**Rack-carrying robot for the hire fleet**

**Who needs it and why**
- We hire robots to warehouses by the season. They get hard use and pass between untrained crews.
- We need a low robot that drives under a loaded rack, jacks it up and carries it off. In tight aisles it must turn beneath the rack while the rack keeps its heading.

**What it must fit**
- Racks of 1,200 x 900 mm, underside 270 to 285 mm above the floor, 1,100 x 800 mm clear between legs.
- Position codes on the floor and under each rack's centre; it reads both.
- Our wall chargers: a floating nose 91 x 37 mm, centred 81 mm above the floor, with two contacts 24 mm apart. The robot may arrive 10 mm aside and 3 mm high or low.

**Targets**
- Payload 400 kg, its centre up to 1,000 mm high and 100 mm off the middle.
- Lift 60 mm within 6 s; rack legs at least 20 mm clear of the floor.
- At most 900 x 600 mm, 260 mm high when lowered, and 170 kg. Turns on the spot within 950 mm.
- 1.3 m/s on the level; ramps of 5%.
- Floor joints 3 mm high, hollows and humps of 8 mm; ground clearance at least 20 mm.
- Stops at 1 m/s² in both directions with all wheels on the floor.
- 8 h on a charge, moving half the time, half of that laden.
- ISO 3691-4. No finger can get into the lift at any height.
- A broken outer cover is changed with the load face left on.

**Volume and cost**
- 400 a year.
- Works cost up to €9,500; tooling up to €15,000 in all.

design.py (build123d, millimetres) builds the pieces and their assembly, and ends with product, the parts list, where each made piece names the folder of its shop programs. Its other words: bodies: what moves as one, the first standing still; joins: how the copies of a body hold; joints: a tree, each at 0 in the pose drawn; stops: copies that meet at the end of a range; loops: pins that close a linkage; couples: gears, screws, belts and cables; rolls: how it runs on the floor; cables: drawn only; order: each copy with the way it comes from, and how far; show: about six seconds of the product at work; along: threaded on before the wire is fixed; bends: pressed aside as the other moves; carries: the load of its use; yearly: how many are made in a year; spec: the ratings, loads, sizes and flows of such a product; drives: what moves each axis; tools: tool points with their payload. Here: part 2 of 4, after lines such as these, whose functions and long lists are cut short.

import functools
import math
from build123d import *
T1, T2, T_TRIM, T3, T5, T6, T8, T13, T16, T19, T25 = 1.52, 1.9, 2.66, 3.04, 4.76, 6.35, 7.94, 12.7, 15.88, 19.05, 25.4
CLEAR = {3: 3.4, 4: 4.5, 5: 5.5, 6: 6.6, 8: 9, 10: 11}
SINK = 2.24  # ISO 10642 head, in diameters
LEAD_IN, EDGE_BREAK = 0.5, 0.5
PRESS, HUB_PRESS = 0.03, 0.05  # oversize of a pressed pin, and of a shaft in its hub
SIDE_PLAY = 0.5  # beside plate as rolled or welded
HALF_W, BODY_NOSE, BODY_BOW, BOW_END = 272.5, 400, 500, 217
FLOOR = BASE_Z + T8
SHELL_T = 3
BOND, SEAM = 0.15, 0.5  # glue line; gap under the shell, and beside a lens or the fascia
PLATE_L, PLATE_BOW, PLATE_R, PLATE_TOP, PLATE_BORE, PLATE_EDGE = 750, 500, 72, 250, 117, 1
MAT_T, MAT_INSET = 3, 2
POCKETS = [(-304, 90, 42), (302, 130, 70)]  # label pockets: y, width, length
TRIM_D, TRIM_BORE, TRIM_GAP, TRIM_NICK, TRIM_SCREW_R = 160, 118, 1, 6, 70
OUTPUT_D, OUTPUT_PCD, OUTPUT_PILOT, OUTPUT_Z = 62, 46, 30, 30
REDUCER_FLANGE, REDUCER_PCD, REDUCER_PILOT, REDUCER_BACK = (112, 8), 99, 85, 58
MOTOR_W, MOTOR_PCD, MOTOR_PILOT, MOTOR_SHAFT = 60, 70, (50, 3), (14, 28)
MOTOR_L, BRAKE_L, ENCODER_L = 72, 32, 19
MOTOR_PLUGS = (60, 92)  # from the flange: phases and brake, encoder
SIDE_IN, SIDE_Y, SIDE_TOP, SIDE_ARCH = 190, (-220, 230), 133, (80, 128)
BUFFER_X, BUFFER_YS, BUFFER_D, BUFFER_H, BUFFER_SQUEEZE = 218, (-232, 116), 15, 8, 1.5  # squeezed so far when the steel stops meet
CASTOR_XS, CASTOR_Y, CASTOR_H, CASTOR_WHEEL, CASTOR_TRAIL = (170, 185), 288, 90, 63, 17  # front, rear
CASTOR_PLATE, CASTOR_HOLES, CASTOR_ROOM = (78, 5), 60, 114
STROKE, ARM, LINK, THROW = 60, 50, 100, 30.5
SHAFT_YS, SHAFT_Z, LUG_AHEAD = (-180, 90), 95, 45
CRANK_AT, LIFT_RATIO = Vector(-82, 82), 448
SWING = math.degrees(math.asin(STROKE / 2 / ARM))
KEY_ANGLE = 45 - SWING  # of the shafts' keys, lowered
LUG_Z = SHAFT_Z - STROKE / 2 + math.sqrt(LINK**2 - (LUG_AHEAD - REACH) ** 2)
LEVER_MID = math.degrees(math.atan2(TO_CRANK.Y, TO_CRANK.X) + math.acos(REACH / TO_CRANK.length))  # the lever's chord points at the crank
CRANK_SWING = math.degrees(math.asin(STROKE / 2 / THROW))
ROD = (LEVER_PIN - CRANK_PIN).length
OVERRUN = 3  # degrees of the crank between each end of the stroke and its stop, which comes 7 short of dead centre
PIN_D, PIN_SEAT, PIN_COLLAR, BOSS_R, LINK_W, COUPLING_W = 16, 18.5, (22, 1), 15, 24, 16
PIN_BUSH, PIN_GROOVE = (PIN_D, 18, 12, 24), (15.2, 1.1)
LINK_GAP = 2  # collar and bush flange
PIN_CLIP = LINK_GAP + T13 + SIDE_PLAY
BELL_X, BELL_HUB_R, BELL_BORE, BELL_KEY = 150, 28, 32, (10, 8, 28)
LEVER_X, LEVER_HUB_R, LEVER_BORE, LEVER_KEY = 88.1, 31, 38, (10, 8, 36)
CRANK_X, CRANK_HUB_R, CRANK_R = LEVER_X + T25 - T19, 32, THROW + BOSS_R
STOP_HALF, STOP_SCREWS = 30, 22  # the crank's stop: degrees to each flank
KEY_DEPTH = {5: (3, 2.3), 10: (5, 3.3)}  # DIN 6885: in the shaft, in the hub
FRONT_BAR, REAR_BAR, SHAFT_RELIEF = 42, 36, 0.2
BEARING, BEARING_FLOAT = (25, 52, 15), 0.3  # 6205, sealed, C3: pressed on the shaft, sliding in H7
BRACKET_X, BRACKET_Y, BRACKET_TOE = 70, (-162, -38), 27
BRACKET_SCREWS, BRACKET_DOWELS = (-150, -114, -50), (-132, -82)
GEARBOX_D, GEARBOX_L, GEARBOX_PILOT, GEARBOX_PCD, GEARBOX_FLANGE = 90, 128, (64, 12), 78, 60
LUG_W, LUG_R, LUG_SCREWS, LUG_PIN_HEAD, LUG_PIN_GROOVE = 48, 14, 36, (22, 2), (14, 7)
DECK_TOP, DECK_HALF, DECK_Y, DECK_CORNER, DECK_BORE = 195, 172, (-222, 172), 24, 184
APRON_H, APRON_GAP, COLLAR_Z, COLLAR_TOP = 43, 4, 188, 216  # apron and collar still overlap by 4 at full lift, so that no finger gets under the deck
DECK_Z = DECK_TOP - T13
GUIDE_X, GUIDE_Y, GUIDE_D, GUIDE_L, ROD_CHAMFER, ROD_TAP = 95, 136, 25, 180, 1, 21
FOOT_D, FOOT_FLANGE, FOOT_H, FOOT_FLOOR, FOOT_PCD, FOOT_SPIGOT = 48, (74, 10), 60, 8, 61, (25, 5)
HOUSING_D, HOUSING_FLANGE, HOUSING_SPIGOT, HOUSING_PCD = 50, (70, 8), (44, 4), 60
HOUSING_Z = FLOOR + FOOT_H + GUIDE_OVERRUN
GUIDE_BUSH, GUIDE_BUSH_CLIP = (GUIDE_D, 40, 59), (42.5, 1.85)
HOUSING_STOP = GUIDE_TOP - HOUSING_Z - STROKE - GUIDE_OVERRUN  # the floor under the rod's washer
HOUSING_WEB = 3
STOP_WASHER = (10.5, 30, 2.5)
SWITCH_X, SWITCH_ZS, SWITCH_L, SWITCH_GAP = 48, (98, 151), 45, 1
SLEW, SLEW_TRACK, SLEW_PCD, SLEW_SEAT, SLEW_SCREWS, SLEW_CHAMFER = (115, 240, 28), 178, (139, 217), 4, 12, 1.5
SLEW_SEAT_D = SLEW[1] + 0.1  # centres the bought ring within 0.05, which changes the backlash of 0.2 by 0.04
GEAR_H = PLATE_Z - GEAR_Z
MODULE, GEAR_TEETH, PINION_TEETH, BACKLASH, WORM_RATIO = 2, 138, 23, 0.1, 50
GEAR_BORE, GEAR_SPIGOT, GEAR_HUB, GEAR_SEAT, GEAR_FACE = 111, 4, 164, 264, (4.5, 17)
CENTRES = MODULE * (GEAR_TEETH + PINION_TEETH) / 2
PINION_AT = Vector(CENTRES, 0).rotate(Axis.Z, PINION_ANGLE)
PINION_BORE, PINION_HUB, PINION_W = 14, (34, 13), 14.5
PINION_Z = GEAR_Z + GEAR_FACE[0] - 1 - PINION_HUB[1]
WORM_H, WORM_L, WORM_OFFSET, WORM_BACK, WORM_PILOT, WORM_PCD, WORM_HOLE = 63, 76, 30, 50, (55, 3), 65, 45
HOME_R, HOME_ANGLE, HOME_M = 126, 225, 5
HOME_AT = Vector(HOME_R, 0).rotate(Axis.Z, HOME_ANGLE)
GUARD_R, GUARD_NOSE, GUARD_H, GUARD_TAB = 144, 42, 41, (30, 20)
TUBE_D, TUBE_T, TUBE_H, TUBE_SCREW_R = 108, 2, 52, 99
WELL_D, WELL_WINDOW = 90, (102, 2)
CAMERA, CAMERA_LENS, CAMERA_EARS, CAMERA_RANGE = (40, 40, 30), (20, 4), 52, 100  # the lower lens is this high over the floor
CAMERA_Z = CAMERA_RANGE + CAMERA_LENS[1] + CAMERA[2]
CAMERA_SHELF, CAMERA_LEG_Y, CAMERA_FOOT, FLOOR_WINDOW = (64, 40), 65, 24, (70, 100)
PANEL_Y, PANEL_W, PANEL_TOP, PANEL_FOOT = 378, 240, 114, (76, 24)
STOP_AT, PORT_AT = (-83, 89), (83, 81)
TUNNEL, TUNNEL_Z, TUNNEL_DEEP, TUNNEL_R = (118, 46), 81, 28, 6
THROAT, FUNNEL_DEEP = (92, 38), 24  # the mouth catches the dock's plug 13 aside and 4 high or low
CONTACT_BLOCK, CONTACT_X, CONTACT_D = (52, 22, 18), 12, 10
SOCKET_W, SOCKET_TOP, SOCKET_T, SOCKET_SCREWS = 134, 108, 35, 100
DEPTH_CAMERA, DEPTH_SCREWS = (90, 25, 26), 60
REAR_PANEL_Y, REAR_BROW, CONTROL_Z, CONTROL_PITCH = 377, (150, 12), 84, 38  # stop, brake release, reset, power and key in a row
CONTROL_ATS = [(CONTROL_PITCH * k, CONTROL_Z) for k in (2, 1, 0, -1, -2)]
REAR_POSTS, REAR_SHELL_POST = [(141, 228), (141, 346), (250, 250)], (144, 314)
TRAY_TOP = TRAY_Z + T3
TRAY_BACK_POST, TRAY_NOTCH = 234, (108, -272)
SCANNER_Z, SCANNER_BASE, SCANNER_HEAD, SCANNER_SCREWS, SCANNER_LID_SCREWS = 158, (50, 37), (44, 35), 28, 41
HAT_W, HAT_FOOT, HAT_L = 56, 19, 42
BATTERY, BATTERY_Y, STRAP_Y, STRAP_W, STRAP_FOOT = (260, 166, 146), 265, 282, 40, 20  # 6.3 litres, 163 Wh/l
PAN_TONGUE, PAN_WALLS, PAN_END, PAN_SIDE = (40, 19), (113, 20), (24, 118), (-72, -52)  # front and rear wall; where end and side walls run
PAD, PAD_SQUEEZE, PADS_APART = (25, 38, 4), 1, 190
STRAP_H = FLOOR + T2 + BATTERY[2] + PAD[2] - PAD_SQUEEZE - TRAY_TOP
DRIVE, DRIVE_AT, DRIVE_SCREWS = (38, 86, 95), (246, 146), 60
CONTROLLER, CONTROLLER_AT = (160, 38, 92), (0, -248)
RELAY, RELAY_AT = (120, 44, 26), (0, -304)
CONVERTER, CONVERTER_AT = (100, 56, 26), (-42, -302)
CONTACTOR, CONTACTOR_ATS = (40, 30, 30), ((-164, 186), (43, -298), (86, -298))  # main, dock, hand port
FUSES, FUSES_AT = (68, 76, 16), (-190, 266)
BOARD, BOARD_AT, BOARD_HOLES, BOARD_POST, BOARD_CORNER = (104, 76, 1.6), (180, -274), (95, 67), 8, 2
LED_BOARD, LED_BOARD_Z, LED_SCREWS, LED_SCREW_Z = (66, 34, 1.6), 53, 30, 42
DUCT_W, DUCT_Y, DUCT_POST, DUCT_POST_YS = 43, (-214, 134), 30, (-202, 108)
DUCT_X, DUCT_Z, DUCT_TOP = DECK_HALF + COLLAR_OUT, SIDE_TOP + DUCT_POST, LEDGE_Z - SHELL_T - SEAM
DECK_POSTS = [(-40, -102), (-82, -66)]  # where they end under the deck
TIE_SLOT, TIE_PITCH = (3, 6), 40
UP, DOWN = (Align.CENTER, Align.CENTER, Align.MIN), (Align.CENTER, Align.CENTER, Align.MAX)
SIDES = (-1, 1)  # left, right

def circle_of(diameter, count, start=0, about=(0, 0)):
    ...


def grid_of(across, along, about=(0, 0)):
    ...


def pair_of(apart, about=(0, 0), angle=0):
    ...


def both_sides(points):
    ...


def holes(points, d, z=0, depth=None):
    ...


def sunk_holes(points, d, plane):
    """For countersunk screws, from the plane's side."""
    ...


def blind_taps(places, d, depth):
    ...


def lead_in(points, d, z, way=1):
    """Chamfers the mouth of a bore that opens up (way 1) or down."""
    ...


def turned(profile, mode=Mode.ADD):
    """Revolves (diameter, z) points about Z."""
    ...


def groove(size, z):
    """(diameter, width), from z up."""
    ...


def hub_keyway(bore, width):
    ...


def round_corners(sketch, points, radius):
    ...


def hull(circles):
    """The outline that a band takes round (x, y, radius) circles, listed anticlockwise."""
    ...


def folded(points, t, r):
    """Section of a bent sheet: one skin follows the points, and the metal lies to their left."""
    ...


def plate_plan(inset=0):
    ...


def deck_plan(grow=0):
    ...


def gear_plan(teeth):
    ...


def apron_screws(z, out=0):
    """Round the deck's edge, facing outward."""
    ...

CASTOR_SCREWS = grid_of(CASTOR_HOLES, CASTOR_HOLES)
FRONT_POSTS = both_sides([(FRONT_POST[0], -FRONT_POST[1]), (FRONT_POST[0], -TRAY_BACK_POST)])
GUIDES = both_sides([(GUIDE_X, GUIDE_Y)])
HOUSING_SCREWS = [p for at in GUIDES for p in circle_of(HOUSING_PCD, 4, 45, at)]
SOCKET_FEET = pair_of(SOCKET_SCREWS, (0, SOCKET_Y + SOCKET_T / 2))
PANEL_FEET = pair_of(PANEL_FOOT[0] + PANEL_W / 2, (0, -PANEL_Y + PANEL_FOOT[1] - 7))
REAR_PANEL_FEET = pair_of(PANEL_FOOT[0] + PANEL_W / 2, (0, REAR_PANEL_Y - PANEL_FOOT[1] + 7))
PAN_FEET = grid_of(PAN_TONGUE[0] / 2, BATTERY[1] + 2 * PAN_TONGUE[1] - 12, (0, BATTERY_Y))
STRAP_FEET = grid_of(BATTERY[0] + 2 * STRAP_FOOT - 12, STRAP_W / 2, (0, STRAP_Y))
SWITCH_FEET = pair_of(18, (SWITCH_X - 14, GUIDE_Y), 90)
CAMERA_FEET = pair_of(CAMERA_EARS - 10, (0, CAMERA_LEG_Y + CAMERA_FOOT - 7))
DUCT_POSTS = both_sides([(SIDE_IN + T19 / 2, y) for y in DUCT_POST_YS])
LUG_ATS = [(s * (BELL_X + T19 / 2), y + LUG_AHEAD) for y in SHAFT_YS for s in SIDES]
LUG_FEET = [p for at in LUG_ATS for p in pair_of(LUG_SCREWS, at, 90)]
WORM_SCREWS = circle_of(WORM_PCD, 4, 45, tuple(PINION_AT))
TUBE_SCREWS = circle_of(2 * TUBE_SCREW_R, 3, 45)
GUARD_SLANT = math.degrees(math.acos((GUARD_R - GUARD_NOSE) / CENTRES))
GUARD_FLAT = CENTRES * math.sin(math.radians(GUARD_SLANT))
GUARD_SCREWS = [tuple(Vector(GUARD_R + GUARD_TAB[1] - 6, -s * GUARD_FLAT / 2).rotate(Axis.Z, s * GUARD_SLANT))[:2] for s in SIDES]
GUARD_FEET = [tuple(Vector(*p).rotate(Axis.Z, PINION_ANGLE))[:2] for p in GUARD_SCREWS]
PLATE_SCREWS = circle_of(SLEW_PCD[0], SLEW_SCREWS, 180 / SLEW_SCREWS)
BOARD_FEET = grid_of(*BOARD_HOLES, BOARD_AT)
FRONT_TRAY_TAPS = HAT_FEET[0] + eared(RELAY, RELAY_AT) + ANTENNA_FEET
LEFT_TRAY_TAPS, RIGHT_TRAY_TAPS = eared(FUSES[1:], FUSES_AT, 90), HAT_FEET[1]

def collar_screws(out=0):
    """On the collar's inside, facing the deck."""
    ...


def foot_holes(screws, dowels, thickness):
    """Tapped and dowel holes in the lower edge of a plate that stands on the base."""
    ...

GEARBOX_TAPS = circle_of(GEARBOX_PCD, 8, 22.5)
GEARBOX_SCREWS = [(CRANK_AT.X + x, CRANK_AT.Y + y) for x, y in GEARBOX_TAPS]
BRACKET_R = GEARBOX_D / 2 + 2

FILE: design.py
def make_gearbox_bracket():
    crank, (front, rear) = tuple(CRANK_AT)[:2], BRACKET_Y
    with BuildPart() as bracket:
        with BuildSketch():
            add(hull([(front + 6, FLOOR - 6, 6), (rear - 6, FLOOR - 6, 6), (*crank, BRACKET_R), (front + 6, FLOOR + BRACKET_TOE - 6, 6)]))
            with Locations((0, FLOOR)):
                Rectangle(BODY_NOSE, FLOOR, align=(Align.CENTER, Align.MAX), mode=Mode.SUBTRACT)
        extrude(amount=T16, dir=(0, 0, 1))
        holes([crank], GEARBOX_PILOT[0])
        lead_in([crank], GEARBOX_PILOT[0], 0, -1)
        holes(GEARBOX_SCREWS, CLEAR[6])
        foot_holes(BRACKET_SCREWS, BRACKET_DOWELS, T16)
    return bracket.part


def pressed_seat(bore, start, length, end):
    """From a shoulder at end, eased as far as the hub, which is pressed home to start."""
    eased = bore - SHAFT_RELIEF
    return [(eased - 1, end), (eased, end - LEAD_IN), (eased, start + length + 2), (bore + HUB_PRESS, start + length), (bore + HUB_PRESS, start)]


SHAFT_END = SIDE_IN + BEARING[2]
SHAFT_SEAT = [(BEARING[0] - 1, SHAFT_END), (BEARING[0] + 0.01, SHAFT_END - LEAD_IN), (BEARING[0] + 0.01, SIDE_IN), *pressed_seat(BELL_BORE, BELL_X, T19, SIDE_IN)]
LEVER_SEAT = pressed_seat(LEVER_BORE, LEVER_X, T25, BELL_X)
BELL_KEYS = [(s * (BELL_X + T19 / 2), BELL_BORE, BELL_KEY) for s in SIDES]  # each key's straight flank spans its hub
FRONT_KEYS = [*BELL_KEYS, (LEVER_X + T25 / 2, LEVER_BORE, LEVER_KEY)]


def lift_shaft(bar, right, keys):
    with BuildPart() as shaft:
        turned([(0, SHAFT_END), *right, (bar, right[-1][1]), (bar, -BELL_X), *[(d, -z) for d, z in SHAFT_SEAT[::-1]], (0, -SHAFT_END)])
        for z, seat, (width, _, length) in keys:
            with BuildSketch(Plane.YZ.offset(seat / 2 - KEY_DEPTH[width][0])), Locations((0, z)):
                SlotOverall(length, width, 90)
            extrude(amount=bar, mode=Mode.SUBTRACT)
    return shaft.part


def make_front_shaft():
    return lift_shaft(FRONT_BAR, SHAFT_SEAT + LEVER_SEAT, FRONT_KEYS)


def make_rear_shaft():
    return lift_shaft(REAR_BAR, SHAFT_SEAT, BELL_KEYS)


BELL_PINS = [circle_of(2 * ARM, 1, a)[0] for a in (-45, 45)]  # lifting, coupling
LEVER_PINS = circle_of(2 * ARM, 1, LEVER_MID - SWING - KEY_ANGLE)


def keyed_arm(hub_r, bore, key, pins, thickness):
    with BuildPart() as arm:
        extrude(hull([(0, 0, hub_r), *[(x, y, BOSS_R) for x, y in pins]]), thickness, (0, 0, 1))
        for points, d in (([(0, 0)], bore), (pins, PIN_D)):
            holes(points, d)
            lead_in(points, d, thickness)
            lead_in(points, d, 0, -1)
        hub_keyway(bore, key)
    return arm.part


def make_bell_crank():
    return keyed_arm(BELL_HUB_R, BELL_BORE, BELL_KEY[0], BELL_PINS, T19)


def make_lever():
    return keyed_arm(LEVER_HUB_R, LEVER_BORE, LEVER_KEY[0], LEVER_PINS, T25)


def sector(radius, start, end):
    with BuildSketch() as slice_:
        with BuildLine():
            rim = CenterArc((0, 0), radius, start, end - start)
            Polyline(rim @ 1, (0, 0), rim @ 0)
        make_face()
    return slice_.sketch


CRANK_TURN = LEVER_MID - CRANK_SWING  # of its pin, lowered
CRANK_FLANKS = (-90 + STOP_HALF + OVERRUN - CRANK_TURN, 270 - STOP_HALF - OVERRUN - 2 * CRANK_SWING - CRANK_TURN)
CRANK_PINS, CRANK_SCREWS = [(THROW, 0)], circle_of(OUTPUT_PCD, 8)[1:]  # seven M6 12.9 hold 360 N m by friction
CRANK_SINK = (11, 6.5)


def make_crank():  # bolted to the gearbox's flange; the flanks of its sector meet the crank stop
    with BuildPart() as crank:
        with BuildSketch():
            Circle(CRANK_HUB_R)
            add(sector(CRANK_R, *CRANK_FLANKS))
        extrude(amount=T19)
        for points, d in (([(0, 0)], OUTPUT_PILOT), (CRANK_PINS, PIN_D)):
            holes(points, d)
            lead_in(points, d, T19)
            lead_in(points, d, 0, -1)
        with Locations(*[(x, y, T19) for x, y in CRANK_SCREWS]):
            CounterBoreHole(CLEAR[6] / 2, CRANK_SINK[0] / 2, CRANK_SINK[1])
    return crank.part


def make_crank_stop():  # lies about the crank's axis; it would stall even the full 240 N m, with 6 kN
    half, foot = (CRANK_R + 1) * math.sin(math.radians(STOP_HALF)), FLOOR - CRANK_AT.Y
    with BuildPart() as stop:
        with BuildSketch():
            with Locations((0, foot)):
                Rectangle(2 * half, -foot, align=(Align.CENTER, Align.MIN))
            add(sector(2 * CRANK_R, -90 - STOP_HALF, -90 + STOP_HALF), mode=Mode.INTERSECT)
            Circle(CRANK_HUB_R + 1, mode=Mode.SUBTRACT)
        extrude(amount=T19)
        with Locations(*[Plane((y, foot, T19 / 2), z_dir=(0, -1, 0)) for y, _ in pair_of(STOP_SCREWS)]):
            Hole(4, -foot)
    return stop.part


def link(length, width=LINK_W):
    eyes = pair_of(length)
    with BuildPart() as bar:
        with BuildSketch() as plan:
            Rectangle(length, width)
            with Locations(*eyes):
                Circle(BOSS_R)
            fillet(plan.vertices().filter_by(lambda v: abs(v.X) < length / 2 and abs(v.Y) > 1), 20)
        extrude(amount=T13)
        holes(eyes, PIN_BUSH[1])
        lead_in(eyes, PIN_BUSH[1], 0, -1)
    return bar.part


def make_lifting_link():
    return link(LINK)


def make_coupling_link():
    return link(SHAFT_YS[1] - SHAFT_YS[0], COUPLING_W)


def make_push_rod():
    return link(ROD)


PIN_END = PIN_CLIP + PIN_GROOVE[1] + 1.8
PIN_PRESSED = [(PIN_D - 1, -PIN_SEAT), (PIN_D + PRESS, 1.5 - PIN_SEAT), (PIN_D + PRESS, 0), (PIN_COLLAR[0], 0)]
PIN_RUNNING = [(PIN_D - 1, PIN_END), (PIN_D - 0.04, PIN_END - LEAD_IN), (PIN_D - 0.04, PIN_COLLAR[1]), PIN_COLLAR]


def make_link_pin():
    with BuildPart() as pin:
        turned([(0, -PIN_SEAT), *PIN_PRESSED, *PIN_RUNNING[::-1], (0, PIN_END)])
        groove(PIN_GROOVE, PIN_CLIP)
    return pin.part


LUG_PIN_L, LUG_PIN_NECK = T19 + LINK_GAP + T13 + 2.5, (T19 - LUG_PIN_GROOVE[1]) / 2
LUG_PIN_PROFILE = [(PIN_D - 3, LUG_PIN_L), (PIN_D - 0.04, LUG_PIN_L - 2.5), (PIN_D - 0.04, 0), (LUG_PIN_HEAD[0], 0)]


def make_lug_pin():  # goes in from the side once the deck is on; a set screw stands in its groove
    with BuildPart() as pin:
        turned([(0, LUG_PIN_L), *LUG_PIN_PROFILE, (LUG_PIN_HEAD[0], -LUG_PIN_HEAD[1]), (0, -LUG_PIN_HEAD[1])])
        groove(LUG_PIN_GROOVE, LUG_PIN_NECK)
    return pin.part


LUG_H = DECK_Z - LUG_Z


def make_deck_lug():
    with BuildPart() as lug:
        with BuildSketch() as plan:
            Rectangle(LUG_W, LUG_H, align=(Align.CENTER, Align.MIN))
            Circle(LUG_R)
            round_corners(plan, pair_of(2 * LUG_R), 3)
        extrude(amount=T19)
        holes([(0, 0)], PIN_D)
        lead_in([(0, 0)], PIN_D, 0, -1)
        with Locations(*[Plane((x, LUG_H, T19 / 2), z_dir=(0, 1, 0)) for x, _ in [(0, 0), *pair_of(LUG_SCREWS)]]):
            Hole(3, LUG_H + 1)
    return lug.part


WORM_SEAT, APRON_TAP = WORM_PILOT[1] + 0.5, 6


def make_lift_deck():
    pinion = [tuple(PINION_AT)[:2]]
    with BuildPart() as deck:
        extrude(deck_plan(), T13)
        holes([(0, 0)], DECK_BORE)
        holes([(0, 0)], SLEW_SEAT_D, T13, SLEW_SEAT)
        lead_in([(0, 0)], SLEW_SEAT_D, T13)
        holes(pinion, WORM_HOLE)
        holes(pinion, WORM_PILOT[0], 0, WORM_SEAT)
        holes(GUIDES, HOUSING_SPIGOT[0])
        holes(LUG_ATS + WORM_SCREWS, CLEAR[6])
        sunk_holes(LUG_FEET, 6, Plane.XY.offset(T13))
        for points, d in ((circle_of(SLEW_PCD[1], SLEW_SCREWS) + [tuple(HOME_AT)[:2]], 8), (HOUSING_SCREWS + DECK_POSTS, 5), (TUBE_SCREWS + GUARD_FEET, 4)):
            holes(points, d)
        blind_taps(apron_screws(T13 / 2), 3, APRON_TAP)
    return deck.part


def make_deck_apron():
    with BuildPart() as apron:
        with BuildSketch():
            add(deck_plan(T2))
            add(deck_plan(), mode=Mode.SUBTRACT)
            with Locations((0, DECK_Y[1])):
                Rectangle(SEAM, 3 * T2, mode=Mode.SUBTRACT)
        extrude(amount=-APRON_H)
        with Locations(*apron_screws(-T13 / 2, T2)):
            Hole(CLEAR[3] / 2, 2 * T2)
    return apron.part


ROD_THREADS = (8, 10)  # below, above


def make_guide_rod():  # ground linear shaft, h6
    with BuildPart() as rod:
        Cylinder(GUIDE_D / 2, GUIDE_L, align=UP)
        chamfer(rod.edges().filter_by(GeomType.CIRCLE), ROD_CHAMFER)
        for end, d in zip((Rot(180, 0, 0), Pos(0, 0, GUIDE_L)), ROD_THREADS):
            blind_taps([end], d, ROD_TAP)
    return rod.part


FOOT_OUTSIDE = [(FOOT_D - 1, FOOT_H), (FOOT_D, FOOT_H - LEAD_IN), (FOOT_D, FOOT_FLANGE[1]), FOOT_FLANGE]
FOOT_INSIDE = [(GUIDE_D + 1, FOOT_H), (GUIDE_D, FOOT_H - 1), (GUIDE_D, FOOT_FLOOR)]
FOOT_BELOW = [(FOOT_SPIGOT[0] - 1, -FOOT_SPIGOT[1]), (FOOT_SPIGOT[0] - 0.04, LEAD_IN - FOOT_SPIGOT[1]), (FOOT_SPIGOT[0] - 0.04, 0), (FOOT_FLANGE[0], 0)]


def make_guide_foot():  # its spigot stands in a reamed hole, as the housing's does in the deck
    with BuildPart() as foot:
        turned([*FOOT_OUTSIDE, *FOOT_BELOW[::-1], (0, -FOOT_SPIGOT[1]), (0, FOOT_FLOOR), *FOOT_INSIDE[::-1]])
        sunk_holes([(0, 0)], ROD_THREADS[0], Plane.XY.offset(-FOOT_SPIGOT[1]).rotated((180, 0, 0)))
        holes(circle_of(FOOT_PCD, 3, 90), CLEAR[6])
    return foot.part


HOUSING_H = DECK_Z - HOUSING_Z
GUIDE_BUSH_Z = HOUSING_STOP - HOUSING_WEB - GUIDE_BUSH[2]
HOUSING_BODY = [(HOUSING_D - 1, 0), (HOUSING_D, LEAD_IN), (HOUSING_D, HOUSING_H - HOUSING_FLANGE[1]), (HOUSING_FLANGE[0], HOUSING_H - HOUSING_FLANGE[1]), (HOUSING_FLANGE[0], HOUSING_H)]
HOUSING_TOP = [(HOUSING_SPIGOT[0] - 1, HOUSING_H + HOUSING_SPIGOT[1]), (HOUSING_SPIGOT[0] - 0.04, HOUSING_H + HOUSING_SPIGOT[1] - LEAD_IN), (HOUSING_SPIGOT[0] - 0.04, HOUSING_H), (HOUSING_FLANGE[0], HOUSING_H)]
HOUSING_SEAT = [(GUIDE_BUSH[1] + 1, 0), (GUIDE_BUSH[1], LEAD_IN), (GUIDE_BUSH[1], HOUSING_STOP - HOUSING_WEB), (GUIDE_D + 1, HOUSING_STOP - HOUSING_WEB), (GUIDE_D + 1, HOUSING_STOP)]
HOUSING_WELL = [(STOP_WASHER[1] + 3, HOUSING_H + HOUSING_SPIGOT[1]), (STOP_WASHER[1] + 3, HOUSING_STOP)]


def make_guide_housing():
    clip = GUIDE_BUSH_Z - GUIDE_BUSH_CLIP[1]
    with BuildPart() as housing:
        turned([*HOUSING_BODY, *HOUSING_TOP[-2::-1], *HOUSING_WELL, *HOUSING_SEAT[::-1]])
        turned([(0, clip), (GUIDE_BUSH_CLIP[0], clip), (GUIDE_BUSH_CLIP[0], GUIDE_BUSH_Z), (0, GUIDE_BUSH_Z)], Mode.SUBTRACT)
        holes(circle_of(HOUSING_PCD, 4, 45), CLEAR[5])
    return housing.part


def make_switch_bracket():
    with BuildPart() as bracket:
        extrude(Plane.XZ * folded([(SWITCH_X - 21, FLOOR), (SWITCH_X + T3, FLOOR), (SWITCH_X + T3, SWITCH_ZS[1] + 16)], T3, T3), 17, both=True)
        holes([(x, y - GUIDE_Y) for x, y in SWITCH_FEET], CLEAR[4], FLOOR, 5)
        with BuildSketch(Plane.YZ), Locations(*[(0, z) for z in SWITCH_ZS]):
            SlotOverall(16, 8.4, 90)  # the switches are set in height
        extrude(amount=2 * SWITCH_X, mode=Mode.SUBTRACT)
    return bracket.part


# ---------------------------------------------------------------- turning plate

GEAR_TIP = MODULE * (GEAR_TEETH + 2)
GEAR_BELOW = [(SLEW[0] - 1, -GEAR_SPIGOT), (SLEW[0] - 0.04, LEAD_IN - GEAR_SPIGOT), (SLEW[0] - 0.04, 0), (GEAR_HUB, 0), (GEAR_HUB, GEAR_FACE[0]), (GEAR_TIP, GEAR_FACE[0])]
GEAR_ABOVE = [(GEAR_SEAT, GEAR_H), (GEAR_SEAT, GEAR_FACE[1]), (GEAR_TIP, GEAR_FACE[1])]
GEAR_WINDOW_D, GEAR_WINDOWS = 22, circle_of(SLEW_PCD[1], SLEW_SCREWS)


def make_ring_gear():
    with BuildPart() as gear:
        turned([(GEAR_BORE, -GEAR_SPIGOT), *GEAR_BELOW, *GEAR_ABOVE[::-1], (GEAR_BORE, GEAR_H)])
        extrude(Pos(0, 0, -5) * gear_plan(GEAR_TEETH), 30, (0, 0, 1), mode=Mode.INTERSECT)
        holes(PLATE_SCREWS, CLEAR[8])
        holes(GEAR_WINDOWS, GEAR_WINDOW_D)  # reach the bearing's screws
        holes([tuple(HOME_AT)[:2]], HOME_M)  # the home switch sees this screw's head
    return gear.part


PINION_H = PINION_HUB[1] + PINION_W


def make_pinion():
    with BuildPart() as pinion:
        Cylinder(PINION_HUB[0] / 2, PINION_HUB[1], align=UP)
        extrude(Pos(0, 0, PINION_HUB[1]) * gear_plan(PINION_TEETH), PINION_W, (0, 0, 1))
        holes([(0, 0)], PINION_BORE)
        lead_in([(0, 0)], PINION_BORE, 0, -1)
        hub_keyway(PINION_BORE, 5)
        with Locations(Plane((0, 0, PINION_HUB[1] / 2), z_dir=(-1, 0, 0))):
            Cylinder(3, PINION_HUB[0], align=UP, mode=Mode.SUBTRACT)  # M6 set screw
    return pinion.part


def make_gear_guard():
    (width, reach), bend = GUARD_TAB, T1
    with BuildPart() as guard:
        with BuildSketch():
            add(hull([(0, 0, GUARD_R + T1), (CENTRES, 0, GUARD_NOSE + T1)]))
            add(hull([(0, 0, GUARD_R), (CENTRES, 0, GUARD_NOSE)]), mode=Mode.SUBTRACT)
            with Locations((CENTRES + GUARD_NOSE, 0)):
                Rectangle(10, 1, mode=Mode.SUBTRACT)  # open seam
        extrude(amount=GUARD_H)
        for s in SIDES:
            tab = Rot(0, 0, s * GUARD_SLANT) * Pos(GUARD_R, -s * GUARD_FLAT / 2)
            with Locations(tab):
                Box(10, width + 4, 2 * (bend + T1 + 2), mode=Mode.SUBTRACT)
            extrude(tab * Rot(90, 0, 0) * folded([(0, 10), (0, 0), (reach, 0)], T1, bend), width / 2, both=True)
        holes(GUARD_SCREWS, CLEAR[4])
    return guard.part


def make_camera_tube():
    with BuildPart() as tube:
        Cylinder(TUBE_D / 2, TUBE_H, align=UP)
        Hole(TUBE_D / 2 - TUBE_T)
    return tube.part


def make_camera_floor():
    with BuildPart() as floor:
        with BuildSketch() as plan:
            Circle(TUBE_D / 2 + 6)
            with PolarLocations(TUBE_SCREW_R / 2, 3, 45):
                SlotCenterToCenter(TUBE_SCREW_R, 16)
            fillet(plan.vertices().filter_by(lambda v: abs(Vector(v).length - TUBE_D / 2 - 6) < 0.01 and abs(v.Y) > 1), 6)
        extrude(amount=T5)
        holes([(0, 0)], WELL_D)
        holes(TUBE_SCREWS, CLEAR[4])
    return floor.part


def make_well_window():  # keeps dirt and fingers out of the lift
    with BuildPart() as window:
        Cylinder(WELL_WINDOW[0] / 2, WELL_WINDOW[1], align=UP)
    return window.part


def make_load_plate():
    with BuildPart() as plate:
        extrude(plate_plan(), T8)
        chamfer(plate.edges().group_by(Axis.Z)[-1], PLATE_EDGE)
        chamfer(plate.edges().group_by(Axis.Z)[0], EDGE_BREAK)
        holes([(0, 0)], PLATE_BORE)
        lead_in([(0, 0)], PLATE_BORE, T8)
        lead_in([(0, 0)], PLATE_BORE, 0, -1)
        sunk_holes(PLATE_SCREWS, 8, Plane.XY.offset(T8))  # under the trim ring
        holes(pair_of(2 * TRIM_SCREW_R), 3)
    return plate.part


def make_mat():
    with BuildPart() as mat:
        with BuildSketch():
            add(plate_plan(MAT_INSET))
            Circle(TRIM_D / 2 + 0.3, mode=Mode.SUBTRACT)
            for y, width, length in POCKETS:
                with Locations((0, y)):
                    RectangleRounded(width, length, 1.5, mode=Mode.SUBTRACT)
        extrude(amount=MAT_T)
    return mat.part


def make_trim_ring_half():
    with BuildPart() as half:
        with BuildSketch():
            Circle(TRIM_D / 2)
            Circle(TRIM_BORE / 2, mode=Mode.SUBTRACT)
            with Locations((0, -TRIM_BORE / 2), (0, TRIM_BORE / 2)):
                RegularPolygon(TRIM_NICK, 4, mode=Mode.SUBTRACT)
            with Locations((TRIM_GAP / 2, 0)):
                Rectangle(TRIM_D, 2 * TRIM_D, align=(Align.MAX, Align.CENTER), mode=Mode.SUBTRACT)
        extrude(amount=T_TRIM)
        sunk_holes([(TRIM_SCREW_R, 0)], 3, Plane.XY.offset(T_TRIM))
    return half.part


# ---------------------------------------------------------------- panels, trays and brackets


def make_front_panel():
    (foot_from, foot), y = PANEL_FOOT, -PANEL_Y
    with BuildPart() as panel:
        extrude(Plane.YZ * folded([(y + DEPTH_CAMERA[1] + 1, PANEL_TOP), (y, PANEL_TOP), (y, FLOOR), (y + foot, FLOOR)], T2, T2), PANEL_W / 2, both=True)
        with Locations((0, y, FLOOR)):
            Box(2 * foot_from, 3 * foot, 4 * T2 + 4, mode=Mode.SUBTRACT)  # the socket stands between the feet
        with Locations(*[(s * (PANEL_W + DEPTH_CAMERA[0]) / 2, y, PANEL_TOP) for s in SIDES]):
            Box(PANEL_W, 3 * DEPTH_CAMERA[1], 4 * T2, mode=Mode.SUBTRACT)  # the top flange is as wide as the camera
        with BuildSketch(Plane.XZ.offset(PANEL_Y)):
            with Locations((0, TUNNEL_Z)):
                RectangleRounded(TUNNEL[0] + 2, TUNNEL[1] + 1, TUNNEL_R)
            with Locations(STOP_AT):
                Circle(8.1)
            with Locations(PORT_AT):
                Circle(10.1)
        extrude(amount=-T2, mode=Mode.SUBTRACT)
        holes(PANEL_FEET, CLEAR[4], FLOOR, 5)
        holes(pair_of(DEPTH_SCREWS, (0, y + DEPTH_CAMERA[1] / 2 + 2)), CLEAR[4], PANEL_TOP, 5)
    return panel.part

def make_rear_panel():
    (foot_from, foot), (brow_w, brow), y = PANEL_FOOT, REAR_BROW, REAR_PANEL_Y
    with BuildPart() as panel:
        extrude(Plane.YZ * folded([(y - foot, FLOOR), (y, FLOOR), (y, PANEL_TOP - T2), (y + brow, PANEL_TOP - T2)], T2, T2), PANEL_W / 2, both=True)
        with Locations((0, y, FLOOR)):
            Box(2 * foot_from, 3 * foot, 4 * T2 + 4, mode=Mode.SUBTRACT)
        with Locations(*[(s * (PANEL_W + brow_w) / 2, y, PANEL_TOP) for s in SIDES]):
            Box(PANEL_W, 3 * brow, 4 * T2, mode=Mode.SUBTRACT)  # the brow closes the recess against the shell
        with Locations(*[Plane((x, y, z), z_dir=(0, 1, 0)) for x, z in CONTROL_ATS]):
            Hole(8.1, 5)
        holes(REAR_PANEL_FEET, CLEAR[4], FLOOR, 5)
    return panel.part


CONTACT_FACE = SOCKET_T - TUNNEL_DEEP + CONTACT_BLOCK[2]


def make_charging_socket():
    """Lies on its back; y is the robot's z."""
    with BuildPart() as socket:
        with Locations((0, (FLOOR + SOCKET_TOP) / 2)):
            Box(SOCKET_W, SOCKET_TOP - FLOOR, SOCKET_T, align=UP)
        with BuildSketch(Plane.XY.offset(SOCKET_T)), Locations((0, TUNNEL_Z)):
            RectangleRounded(*THROAT, TUNNEL_R)
        extrude(amount=-TUNNEL_DEEP, mode=Mode.SUBTRACT)
        for size, depth in ((TUNNEL, 0), (THROAT, FUNNEL_DEEP)):
            with BuildSketch(Plane.XY.offset(SOCKET_T - depth)), Locations((0, TUNNEL_Z)):
                RectangleRounded(*size, TUNNEL_R)
        loft(ruled=True, mode=Mode.SUBTRACT)
        with BuildSketch(), Locations((0, TUNNEL_Z)):
            RectangleRounded(*CONTACT_BLOCK[:2], 3)
        extrude(amount=CONTACT_FACE)
        holes(pair_of(2 * CONTACT_X, (0, TUNNEL_Z)), 6.1)
        holes(pair_of(2 * CONTACT_X, (0, TUNNEL_Z)), CONTACT_D + 2, CONTACT_FACE, 4)
        blind_taps([Plane((x, FLOOR, SOCKET_T / 2), z_dir=(0, -1, 0)).location for x, _ in SOCKET_FEET], 5, 14)
    return socket.part


CONTACT_L = CONTACT_FACE - 4 + 12
CONTACT_PROFILE = [(4.6, -CONTACT_L), (6, 0.7 - CONTACT_L), (6, 0), (CONTACT_D, 0), (CONTACT_D, 4), (CONTACT_D - 2, 5)]


def make_charging_contact():  # M6 stud
    with BuildPart() as contact:
        turned([(0, -CONTACT_L), *CONTACT_PROFILE, (0, 5)])
    return contact.part


def tray(outline, posts, taps, strap=()):
    with BuildPart() as plate:
        with BuildSketch() as plan:
            Polygon(*outline, align=None)
            fillet(plan.vertices(), 4)
        extrude(amount=T3, dir=(0, 0, 1))
        holes(posts, CLEAR[5])
        holes(taps, 3)
        if strap:
            holes(strap, 4)
    return plate.part


def make_front_tray():  # the controller's sockets and the leads from the floor come up through its notch
    x, y = TRAY_NOTCH
    return tray([(-254, -228), (-254, -284), (-190, -348), (190, -348), (238, -318), (238, -228), (x, -228), (x, y), (-x, y), (-x, -228)], FRONT_POSTS, FRONT_TRAY_TAPS + BOARD_FEET)


REAR_TRAY = [(133, 215), (206, 215), (258, 240), (258, 276), (236, 324), (200, 344), (150, 354), (133, 354)]


def make_right_tray():
    return tray(REAR_TRAY, [*REAR_POSTS, REAR_SHELL_POST], RIGHT_TRAY_TAPS, STRAP_FEET[2:])


def make_left_tray():
    return tray([(-x, y) for x, y in REAR_TRAY], [(-x, y) for x, y in [*REAR_POSTS, REAR_SHELL_POST]], LEFT_TRAY_TAPS, STRAP_FEET[:2])


DUCT_TIES = [(DUCT_X + DUCT_W / 2 + s * 12, y) for s in SIDES for y in range(DUCT_Y[0] + 34, DUCT_Y[1], 2 * TIE_PITCH)]


def make_right_duct():  # takes the leads from end to end past the lift
    inner, outer, (front, rear) = DUCT_X, DUCT_X + DUCT_W, DUCT_Y
    with BuildPart() as duct:
        extrude(Plane.XZ.offset(-rear) * folded([(inner, DUCT_TOP), (inner, DUCT_Z), (outer, DUCT_Z), (outer, DUCT_TOP)], T2, T2), rear - front, (0, -1, 0))
        holes(DUCT_POSTS[2:], CLEAR[5], DUCT_Z, 5)
        with BuildSketch(Plane.XY.offset(DUCT_Z)), Locations(*DUCT_TIES):
            SlotOverall(*TIE_SLOT[::-1], 90)
        extrude(amount=T2, mode=Mode.SUBTRACT)
        with Locations(*collar_screws(SHELL_T)[2:]):
            Hole(1.5, 2 * T2)
    return duct.part


def make_left_duct():
    with BuildPart() as duct:
        mirror(make_right_duct(), Plane.YZ)
    return duct.part


def make_camera_bracket():
    (width, length), y = CAMERA_SHELF, CAMERA_LEG_Y
    with BuildPart() as bracket:
        extrude(Plane.YZ * folded([(-length / 2, CAMERA_Z), (y, CAMERA_Z), (y, FLOOR), (y + CAMERA_FOOT + T3, FLOOR)], T3, T3), width / 2, both=True)
        holes(pair_of(CAMERA_EARS), CLEAR[4], CAMERA_Z, 5)
        holes(CAMERA_FEET, 4, FLOOR, 5)
    return bracket.part


def make_scanner_bracket():
    half, toe, height = HAT_W / 2 - T2, HAT_W / 2 + HAT_FOOT, SCANNER_Z - TRAY_TOP - T2
    with BuildPart() as hat:
        extrude(Plane.XZ * folded([(-toe, 0), (-half, 0), (-half, height), (half, height), (half, 0), (toe, 0)], T2, T2), HAT_L / 2, both=True)
        holes(pair_of(2 * toe - 12), CLEAR[3])
        holes(grid_of(SCANNER_SCREWS, SCANNER_SCREWS), CLEAR[4])
    return hat.part


def make_battery_tray():  # the leads that cross the robot are tied to its tall front walls
    x, y = (size / 2 + SIDE_PLAY + T2 for size in BATTERY[:2])
    (near, far), (front, rear), low = PAN_END, PAN_SIDE, PAN_WALLS[1]
    with BuildPart() as pan:
        with BuildSketch():
            Rectangle(2 * x - 4 * T2, 2 * y - 4 * T2)
            RectangleRounded(PAN_TONGUE[0], BATTERY[1] + 2 * PAN_TONGUE[1], 3)
        extrude(amount=T2)
        for start in (near, -far):
            extrude(Plane.YZ.offset(start) * folded([(-y, PAN_WALLS[0]), (-y, 0), (y, 0), (y, low)], T2, T2), far - near, (1, 0, 0))
        extrude(Plane.XZ.offset(-front) * folded([(-x, low), (-x, 0), (x, 0), (x, low)], T2, T2), rear - front, (0, 1, 0))
        with BuildSketch(Plane.XZ.offset(y)), Locations(*both_sides([((near + far) / 2, PAN_WALLS[0] - TIE_PITCH - 10)])), GridLocations(1.5 * TIE_PITCH, TIE_PITCH, 2, 3):
            SlotOverall(*TIE_SLOT[::-1])
        extrude(amount=-T2, mode=Mode.SUBTRACT)
        holes([(u, v - BATTERY_Y) for u, v in PAN_FEET], CLEAR[4])
    return pan.part


def make_battery_strap():  # from one rear tray to the other
    half, toe = BATTERY[0] / 2 + SIDE_PLAY, BATTERY[0] / 2 + STRAP_FOOT
    with BuildPart() as strap:
        extrude(Plane.XZ * folded([(-toe, 0), (-half, 0), (-half, STRAP_H), (half, STRAP_H), (half, 0), (toe, 0)], T2, T2), STRAP_W / 2, both=True)
        holes([(x, y - STRAP_Y) for x, y in STRAP_FEET], CLEAR[4])
    return strap.part


def make_battery_pad():
    with BuildPart() as pad:
        with BuildSketch():
            RectangleRounded(*PAD[:2], 3)
        extrude(amount=PAD[2])
    return pad.part


def board(size, screws):
    with BuildPart() as blank:
        with BuildSketch():
            RectangleRounded(*size[:2], BOARD_CORNER)
        extrude(amount=size[2])
        holes(screws, 3.2)
    return blank.part


LED_HOLES = pair_of(LED_SCREWS, (0, LED_SCREW_Z - LED_BOARD_Z))


def make_distribution_board():
    return board(BOARD, grid_of(*BOARD_HOLES))


def make_lamp_board():
    return board(LED_BOARD, LED_HOLES)


# ---------------------------------------------------------------- standard parts

CAP_HEAD = {3: 5.5, 4: 7, 5: 8.5, 6: 10, 8: 13}
BUTTON_HEAD = {3: (5.7, 1.65), 4: (7.6, 2.2), 5: (9.5, 2.75), 10: (17.5, 5.5)}
KEY_SIZE = {3: 2.5, 4: 3, 5: 4, 6: 5, 8: 6, 10: 8}


def screw(d, length, head, key):
    """head: (diameter, z) points from the shank up."""
    top = head[-1][1]
    with BuildPart() as part:
        turned([(0, -length), (0.8 * d, -length), (d, 0.1 * d - length), *head, (0, top)])
        with BuildSketch(Plane.XY.offset(top)):
            RegularPolygon(key / 2, 6, major_radius=False)
        extrude(amount=-0.4 * d, mode=Mode.SUBTRACT)
    return part.part


def make_cap_screw(d, length):  # ISO 4762
    return screw(d, length, [(d, 0), (CAP_HEAD[d], 0), (CAP_HEAD[d], 0.9 * d), (CAP_HEAD[d] - 0.2 * d, d)], KEY_SIZE[d])


def make_sunk_screw(d, length):  # ISO 10642
    return screw(d, length, [(d, (1 - SINK) * d / 2), (SINK * d, 0)], 0.625 * d)


def make_button_screw(d, length):  # ISO 7380
    wide, high = BUTTON_HEAD[d]
    return screw(d, length, [(d, 0), (wide, 0), (wide, 0.15 * high), (0.9 * wide, 0.5 * high), (0.72 * wide, 0.8 * high), (0.45 * wide, high)], 0.6 * d)


def make_set_screw(d, length):  # ISO 4026
    return screw(d, length, [(d, 0)], d / 2)


def make_nut(d, flats, height):
    with BuildPart() as nut:
        with BuildSketch():
            RegularPolygon(flats / 2, 6, major_radius=False)
            Circle(d / 2, mode=Mode.SUBTRACT)
        extrude(amount=height)
    return nut.part


def make_ring(bore, outside, height):
    with BuildPart() as ring:
        Cylinder(outside / 2, height, align=UP)
        Hole(bore / 2)
    return ring.part


def make_dowel(d, length, edge):  # ISO 2338, ISO 8734
    with BuildPart() as dowel:
        Cylinder(d / 2, length, align=UP)
        chamfer(dowel.edges().filter_by(GeomType.CIRCLE), edge)
    return dowel.part


STANDOFFS = {3: (5.5, 4, 6), 5: (8, 8, 10)}  # across flats, stud, depth of the tapped end


def make_standoff(d, length):
    flats, stud, depth = STANDOFFS[d]
    with BuildPart() as standoff:
        with BuildSketch():
            RegularPolygon(flats / 2, 6, major_radius=False)
        extrude(amount=length)
        holes([(0, 0)], d, length, depth)
        Cylinder(d / 2, stud, align=DOWN)
    return standoff.part


CLIP_W, CLIP_WALL, CLIP_LEG, CLIP_REACH = 12, 2.3, 1.6, {4: 11, 6: 11.5}


def clip_eye(d):
    """The cable's place, seen from the screw; it runs along y."""
    return Pos(CLIP_REACH[d], 0, d / 2 + CLIP_WALL)


def make_p_clip(d):
    with BuildPart() as clip:
        with BuildSketch():
            Circle(CLIP_W / 2)
            Rectangle(CLIP_REACH[d], CLIP_W, align=(Align.MIN, Align.CENTER))
            Circle(5.3 / 2, mode=Mode.SUBTRACT)
        extrude(amount=CLIP_LEG)
        with Locations(clip_eye(d) * Rot(90, 0, 0)):
            Cylinder(d / 2 + CLIP_WALL, CLIP_W)
            Hole(d / 2)
    return clip.part


def make_key(width, height, length):  # DIN 6885 A
    with BuildPart() as key:
        with BuildSketch():
            SlotOverall(length, width)
        extrude(amount=height)
    return key.part


def make_circlip(groove, thick, lug, way=1):
    """DIN 471 in a shaft's groove (way 1), DIN 472 in a bore's (way -1)."""
    r, band = groove / 2, 0.62 * lug
    with BuildPart() as clip:
        with BuildSketch():
            Circle(max(r, r + way * band))
            Circle(min(r, r + way * band), mode=Mode.SUBTRACT)
            eyes = circle_of(groove + way * (lug + 0.1), 1, -90 - math.degrees(lug / r)) + circle_of(groove + way * (lug + 0.1), 1, math.degrees(lug / r) - 90)
            with Locations(*eyes):
                Circle(0.48 * lug)
                Circle(0.22 * lug, mode=Mode.SUBTRACT)
            Polygon((0, 0), (-1.5 * lug, -2 * r), (1.5 * lug, -2 * r), align=None, mode=Mode.SUBTRACT)
        extrude(amount=thick)
    return clip.part


def make_flanged_bush(bore, outside, length, flange):
    wall = (outside - bore) / 2
    with BuildPart() as bush:
        turned([(bore, wall - length), (outside - 0.4, wall - length), (outside, wall - length + 0.6), (outside, 0), (flange, 0), (flange, wall), (bore + wall, wall), (bore, wall / 2)])
    return bush.part


def make_guide_bush():
    bore, outside, length = GUIDE_BUSH
    with BuildPart() as bush:
        Cylinder(outside / 2, length, align=UP)
        chamfer(bush.edges().filter_by(GeomType.CIRCLE), 0.8)
        Hole(bore / 2 + 0.04)
    return bush.part


BEARING_RACE = 33.6
SLEW_HEAD, SLEW_ROLLER = (14, 8.6), 8


def slew_track(play):
    middle = SLEW[2] / 2
    return [(SLEW_TRACK + play, z) if k != 2 else (SLEW_TRACK + 2 * SLEW_ROLLER + play, z) for k, z in enumerate((0, middle - SLEW_ROLLER, middle, middle + SLEW_ROLLER, SLEW[2]))]


def make_slewing_outer_ring():
    with BuildPart() as ring:
        turned([(SLEW[1], SLEW[2] - SLEW_CHAMFER), (SLEW[1], SLEW_CHAMFER), (SLEW[1] - 2 * SLEW_CHAMFER, 0), *slew_track(0.1), (SLEW[1] - 2 * SLEW_CHAMFER, SLEW[2])])
        with Locations(*[(x, y, SLEW[2]) for x, y in GEAR_WINDOWS]):
            CounterBoreHole(CLEAR[8] / 2, SLEW_HEAD[0] / 2, SLEW_HEAD[1])
    return ring.part


def make_slewing_inner_ring():
    with BuildPart() as ring:
        turned([(SLEW[0], SLEW[2] - SLEW_CHAMFER), (SLEW[0], SLEW_CHAMFER), (SLEW[0] + 2 * SLEW_CHAMFER, 0), *slew_track(0), (SLEW[0] + 2 * SLEW_CHAMFER, SLEW[2])])
        holes(PLATE_SCREWS, 8)
    return ring.part


BUFFER_STUD = 7


def make_buffer():
    with BuildPart() as buffer:
        Cylinder(BUFFER_D / 2, BUFFER_H, align=UP)
        Cylinder(2, BUFFER_STUD, align=DOWN)
    return buffer.part


# ---------------------------------------------------------------- motors, reducers and castors

PLAY = 0.05
MOTOR_END = MOTOR_L + BRAKE_L + ENCODER_L
MOTOR_FLANGE, MOTOR_TAP, OUTPUT_TAP, SHAFT_KEY = 8, 12, 12, (5, 18)
MOTOR_SCREWS = circle_of(MOTOR_PCD, 4, 45)
ROTOR = [(MOTOR_SHAFT[0], 5 - MOTOR_END, MOTOR_SHAFT[1]), (30, -62, -14), (44, -92, -86)]  # shaft, magnets, brake disc
PLANET_INPUT, WORM_INPUT = [(30, 6, 32), (18, 32, 57)], [(30, 6, 32), (18, 32, 80)]
OUTPUT_FACE = REDUCER_BACK + OUTPUT_Z
WHEEL_OUTPUT = [(44, 47, 60), (72, 60, 70), (OUTPUT_D, 70, OUTPUT_FACE)]
CRANK_SEAT = GEARBOX_L + CRANK_X - BRACKET_X
LIFT_OUTPUT = [(44, 47, 100), (60, 100, 115), (50, 115, CRANK_SEAT), (GEARBOX_FLANGE, CRANK_SEAT - OUTPUT_TAP, CRANK_SEAT)]
WORM_WHEEL = [(22, 8 - WORM_H, PINION_Z - DECK_Z), (41, -WORM_H / 2 - 9, -WORM_H / 2 + 9)]
LIMITER = [(40, 4, 12), (36, 12, 20)]  # its disc springs and the ring nut that sets them
WORM_MOTOR = Plane((-WORM_BACK, -WORM_OFFSET, -WORM_H / 2), (0, 0, -1), (1, 0, 0)).location
REDUCER_SCREWS, OUTPUT_SCREWS = circle_of(REDUCER_PCD, 6), circle_of(OUTPUT_PCD, 6)


def spindle(steps, play=0, place=Pos()):
    """Adds (diameter, from, to) steps along z; with play, cuts the room that they run in."""
    for d, start, end in steps:
        with Locations(place * Pos(0, 0, start - play)):
            Cylinder(d / 2 + play, end - start + 2 * play, align=UP, mode=Mode.SUBTRACT if play else Mode.ADD)


def feather(d, width, length, z):
    with BuildSketch(Plane.YZ) as key, Locations((0, z)):
        SlotOverall(length, width, 90)
    extrude(key.sketch, d / 2 + KEY_DEPTH[width][1] - 0.3)


# Keyed plugs, as width, thickness and length out of the case. Each unit is drawn with its plugs in
POWER, PAIR, PHASES, ENCODER = (8, 8, 22), (16, 8, 20), (20, 12, 20), (13, 8, 15)
SIGNAL, MULTI, ETHERNET, USB, AERIAL = (8, 8, 14), (17, 8, 15), (14, 12, 22), (16, 8, 25), (9, 9, 18)
ENCODER_HOOD = (16, 3, 30)
MOTOR_SOCKETS = [(Plane((0, MOTOR_W / 2 + up, -z), (1, 0, 0), (0, 1, 0)).location, kind) for z, up, kind in zip(MOTOR_PLUGS, (0, ENCODER_HOOD[1]), (PHASES, ENCODER))]  # these clamp their cables


def plugged(*sockets):
    """Each socket's shroud with its key, and the plug in it."""
    for place, (width, thick, length) in sockets:
        with Locations(place * Pos(0, 0, -1)):
            Box(width + 1, thick + 1, 6, align=UP)
            Box(width, thick, length + 1, align=UP)
        with Locations(place * Pos(-width / 4, thick / 2, -1)):
            Box(2, 3, 6, align=UP)


def motor_can(start, length):
    with BuildSketch(Plane.XY.offset(-start)) as section:
        RegularPolygon(MOTOR_W / 2, 8, major_radius=False, rotation=22.5)
    extrude(section.sketch, -length)


def make_motor_stator():
    with BuildPart() as case:
        with BuildSketch():
            RectangleRounded(MOTOR_W, MOTOR_W, 5)
        extrude(amount=-MOTOR_FLANGE)
        holes(MOTOR_SCREWS, CLEAR[5])
        motor_can(MOTOR_FLANGE, MOTOR_L - MOTOR_FLANGE)
        plugged(MOTOR_SOCKETS[0])
        spindle([(MOTOR_PILOT[0] - 0.02, 0, MOTOR_PILOT[1])])
        spindle(ROTOR, PLAY)
    return case.part


def make_motor_brake():
    with BuildPart() as brake:
        motor_can(MOTOR_L, BRAKE_L)
        spindle(ROTOR, PLAY)
    return brake.part


def make_motor_encoder():
    with BuildPart() as encoder:
        motor_can(MOTOR_L + BRAKE_L, ENCODER_L)
        with Locations((0, MOTOR_W / 2, 8 - MOTOR_PLUGS[1])):
            Box(*ENCODER_HOOD, align=(Align.CENTER, Align.MIN, Align.MAX))
        plugged(MOTOR_SOCKETS[1])
        spindle(ROTOR, PLAY)
    return encoder.part


def make_motor_rotor():
    with BuildPart() as rotor:
        spindle(ROTOR)
        feather(MOTOR_SHAFT[0], *SHAFT_KEY, MOTOR_SHAFT[1] - 12)
    return rotor.part


def make_reducer_input(steps):
    with BuildPart() as hub:
        spindle(steps)
        Hole(MOTOR_SHAFT[0] / 2, MOTOR_SHAFT[1] + 1)
        Box(MOTOR_SHAFT[0] / 2 + KEY_DEPTH[5][1], SHAFT_KEY[0], MOTOR_SHAFT[1], align=(Align.MIN, Align.CENTER, Align.MIN), mode=Mode.SUBTRACT)
    return hub.part


def motor_seat(steps, place=Pos()):
    spindle([(MOTOR_PILOT[0] - 2 * PLAY, 0, MOTOR_PILOT[1] + 0.2), (20, 0, 8), *steps], PLAY, place)
    with Locations(*[place * Pos(x, y) for x, y in MOTOR_SCREWS]):
        Hole(2.5, MOTOR_TAP)


def make_hub_reducer_case():
    flange, thick = REDUCER_FLANGE
    with BuildPart() as case:
        with BuildSketch():
            RectangleRounded(MOTOR_W + 2, MOTOR_W + 2, 6)
        extrude(amount=REDUCER_BACK)
        spindle([(REDUCER_PILOT - 0.04, REDUCER_BACK - 12, REDUCER_BACK), (flange, REDUCER_BACK, REDUCER_BACK + thick), (86, REDUCER_BACK, OUTPUT_FACE - 4)])
        holes(REDUCER_SCREWS, CLEAR[6])
        motor_seat(PLANET_INPUT)
        spindle(WHEEL_OUTPUT, PLAY)
    return case.part


def make_hub_reducer_output():
    with BuildPart() as output:
        spindle(WHEEL_OUTPUT + [(OUTPUT_PILOT - 0.04, OUTPUT_FACE, OUTPUT_FACE + 5)])
        spindle(PLANET_INPUT, 4 * PLAY)
        holes(OUTPUT_SCREWS, 6, OUTPUT_FACE, OUTPUT_TAP)
    return output.part


def make_lift_gearbox_case():
    with BuildPart() as case:
        spindle([(GEARBOX_D, 0, GEARBOX_L), (GEARBOX_PILOT[0] - 0.04, GEARBOX_L, GEARBOX_L + GEARBOX_PILOT[1])])
        holes(GEARBOX_TAPS, 6, GEARBOX_L, OUTPUT_TAP)
        motor_seat(PLANET_INPUT)
        spindle(LIFT_OUTPUT, PLAY)
    return case.part


def make_lift_gearbox_output():
    with BuildPart() as output:
        spindle(LIFT_OUTPUT + [(OUTPUT_PILOT - 0.04, CRANK_SEAT, CRANK_SEAT + 5)])
        spindle(PLANET_INPUT, 4 * PLAY)
        holes(circle_of(OUTPUT_PCD, 8), 6, CRANK_SEAT, OUTPUT_TAP)
    return output.part


def make_worm_gearbox_case():
    flank = WORM_OFFSET + MOTOR_W / 2 + 1
    with BuildPart() as case:
        with BuildSketch(), Locations((0, (WORM_L / 2 - flank) / 2)):
            RectangleRounded(WORM_L, WORM_L / 2 + flank, 8)
        extrude(amount=-WORM_H)
        with BuildSketch(WORM_MOTOR):
            RectangleRounded(MOTOR_W + 2, MOTOR_W + 2, 6)
        extrude(amount=WORM_BACK / 2)
        spindle([(WORM_PILOT[0] - 0.04, 0, WORM_PILOT[1])])
        holes(circle_of(WORM_PCD, 4, 45), 6, 0, OUTPUT_TAP)
        motor_seat(WORM_INPUT, WORM_MOTOR)
        spindle(WORM_WHEEL, PLAY)
        spindle([(16, WORM_BACK - 8, WORM_BACK + 8)], PLAY, WORM_MOTOR * Pos(0, 6))  # the mesh
    return case.part


def make_worm_gearbox_output():
    seat = PINION_Z - DECK_Z
    with BuildPart() as output:
        spindle(WORM_WHEEL + LIMITER + [(PINION_BORE, seat, seat + PINION_H)])
        feather(PINION_BORE, 5, 22, seat + PINION_H / 2)
    return output.part


CASTOR_AXLE = Plane((0, CASTOR_TRAIL, CASTOR_WHEEL / 2 - CASTOR_H), (0, 1, 0), (1, 0, 0)).location
CASTOR_KINGPIN = [(24, -14, -9), (36, -9, -5)]
CASTOR_TWINS = [(CASTOR_WHEEL, -23, -5), (12, -5, 5), (CASTOR_WHEEL, 5, 23)]


def make_castor_plate():
    with BuildPart() as plate:
        with BuildSketch():
            RectangleRounded(CASTOR_PLATE[0], CASTOR_PLATE[0], 6)
        extrude(amount=-CASTOR_PLATE[1])
        holes(CASTOR_SCREWS, CLEAR[8])
        spindle([(64, -13, 0)])
        spindle(CASTOR_KINGPIN, PLAY)
    return plate.part


def make_castor_fork():
    axle = CASTOR_AXLE.position
    with BuildPart() as fork:
        spindle(CASTOR_KINGPIN + [(64, -22, -13 - PLAY)])
        extrude(Plane.YZ * hull([(axle.Y, axle.Z, 10), (22, -22, 6), (-22, -22, 6)]), 5 - PLAY, both=True)  # clears the floor by 21.5
        spindle(CASTOR_TWINS[1:2], PLAY, CASTOR_AXLE)
    return fork.part


def make_castor_wheels():
    with BuildPart() as wheels:
        spindle(CASTOR_TWINS)
        fillet(wheels.edges().filter_by(GeomType.CIRCLE).group_by(SortBy.RADIUS)[-1], 3)
    return wheels.part


# ---------------------------------------------------------------- sensors, controls and electrics

EAR_T, GLAND = 2, 4


def plugs(size, **faces):
    """Sockets on a box, each as (kind, u, v): on top at (x, y), on the left, right or rear at (along, z). A fourth number turns the plug."""
    x, y = size[0] / 2, size[1] / 2
    spots = {"top": lambda u, v: ((u, v, size[2]), (1, 0, 0), (0, 0, 1)), "left": lambda u, v: ((-x, u, v), (0, 1, 0), (-1, 0, 0)),
             "right": lambda u, v: ((x, u, v), (0, 1, 0), (1, 0, 0)), "rear": lambda u, v: ((u, y, v), (1, 0, 0), (0, 1, 0))}
    return {name: (Plane(*spots[face](u, v)).location * Rot(0, 0, sum(turn)), kind) for face, sockets in faces.items() for name, (kind, u, v, *turn) in sockets.items()}


def spaced(names, pitch, v):
    return {name: (pitch * (k - (len(names) - 1) / 2), v) for k, name in enumerate(names)}


def row(kinds, pitch, v):
    return {name: (kinds[name], *spot) for name, spot in spaced(kinds, pitch, v).items()}


BATTERY_PLUGS = plugs(BATTERY, left={"plus": (POWER, -65, 131), "minus": (POWER, -65, 107)}, right={"data": (SIGNAL, -65, 131), "key": (SIGNAL, -65, 107)})
FUSE_PLUGS = plugs(FUSES, top=row({"left minus": POWER, "converter": PAIR, "right minus": POWER}, 22, -26) | row({"dock minus": POWER, "port": PAIR, "contactor": POWER}, 22, 0) | row({"charger": POWER, "battery minus": POWER, "battery plus": POWER}, 22, 26))
PORT_CONTACTOR_PLUGS = plugs(CONTACTOR, top={"out": (PAIR, -8, -8), "coil": (SIGNAL, 12, -8), "in": (PAIR, -8, 8), "key": (SIGNAL, 12, 8)})
CONTACTOR_PLUGS = plugs(CONTACTOR, top=row({"out": POWER, "out 2": POWER}, 20, -8) | row({"in": POWER, "coil": SIGNAL}, 20, 8))
DRIVE_PLUGS = plugs(DRIVE, top={"wheel": (PHASES, -9, -29, 90), "motor": (PHASES, -9, -3, 90), "plus": (POWER, -9, 19, 90), "minus": (POWER, -9, 35, 90), "wheel encoder": (ENCODER, 9, -33, -90),
                                "encoder": (ENCODER, 9, -15, -90), "safety": (MULTI, 9, 5, -90), "bus in": (SIGNAL, 9, 23, -90), "bus out": (SIGNAL, 9, 37, -90)}, rear={"speed": (ENCODER, 0, 62)})
CONTROLLER_PLUGS = plugs(CONTROLLER, top=row({"antenna 1": AERIAL, "front scanner": ETHERNET, "speaker": SIGNAL, "depth camera": USB, "antenna 2": AERIAL}, 30, -10)
                         | row({"down camera": ETHERNET, "up camera": ETHERNET, "drives": SIGNAL, "rear scanner": ETHERNET, "board": MULTI}, 30, 10))
RELAY_PLUGS = plugs(RELAY, top=row({"front scanner": MULTI, "front stop": SIGNAL, "rear bumper": SIGNAL, "brake release": SIGNAL, "front bumper": SIGNAL, "board": MULTI}, 20, -12)
                    | row({"contactor": SIGNAL, "left drive": MULTI, "rear stop": SIGNAL, "right drive": MULTI, "rear scanner": MULTI}, 22, 12),
                    left={"left speed": (ENCODER, 13, 16)}, right={"right speed": (ENCODER, 13, 16), "pilot": (SIGNAL, -13, 16)})
CONVERTER_PLUGS = plugs(CONVERTER, top=row({"in": PAIR, "enable": SIGNAL, "out": PAIR}, 28, 12))
SCANNER_PLUGS = plugs((SCANNER_BASE[0], *SCANNER_BASE), rear={"data": (ETHERNET, -11, 12), "field": (MULTI, 11, 12)})
DEPTH_PLUGS = plugs(DEPTH_CAMERA, right={"lead": (USB, 0, 16, 90)})
CAMERA_PLUGS = plugs(CAMERA, rear={"lead": (ETHERNET, 0, 15)})
ANTENNA = (16, 16, 44)
ANTENNA_PLUGS = plugs(ANTENNA, rear={"lead": (AERIAL, 0, 32)})
SPEAKER = (52, 40, 32)
SPEAKER_PLUGS = plugs((SPEAKER[1] - 1, *SPEAKER[1:]), left={"lead": (SIGNAL, 0, 25)})


def housing(size, sockets, ears=(), screw=4, radius=3):
    with BuildSketch() as plan:
        RectangleRounded(*size[:2], radius)
    extrude(plan.sketch, size[2])
    plugged(*sockets.values())
    if ears:
        with BuildSketch() as lugs:
            SlotCenterPoint((0, 0), ears[0], 11)
        extrude(lugs.sketch, EAR_T)
        holes(ears, CLEAR[screw])


def make_boxed_unit(size, sockets, ears=(), screw=3):
    with BuildPart() as unit:
        housing(size, sockets, ears, screw)
    return unit.part
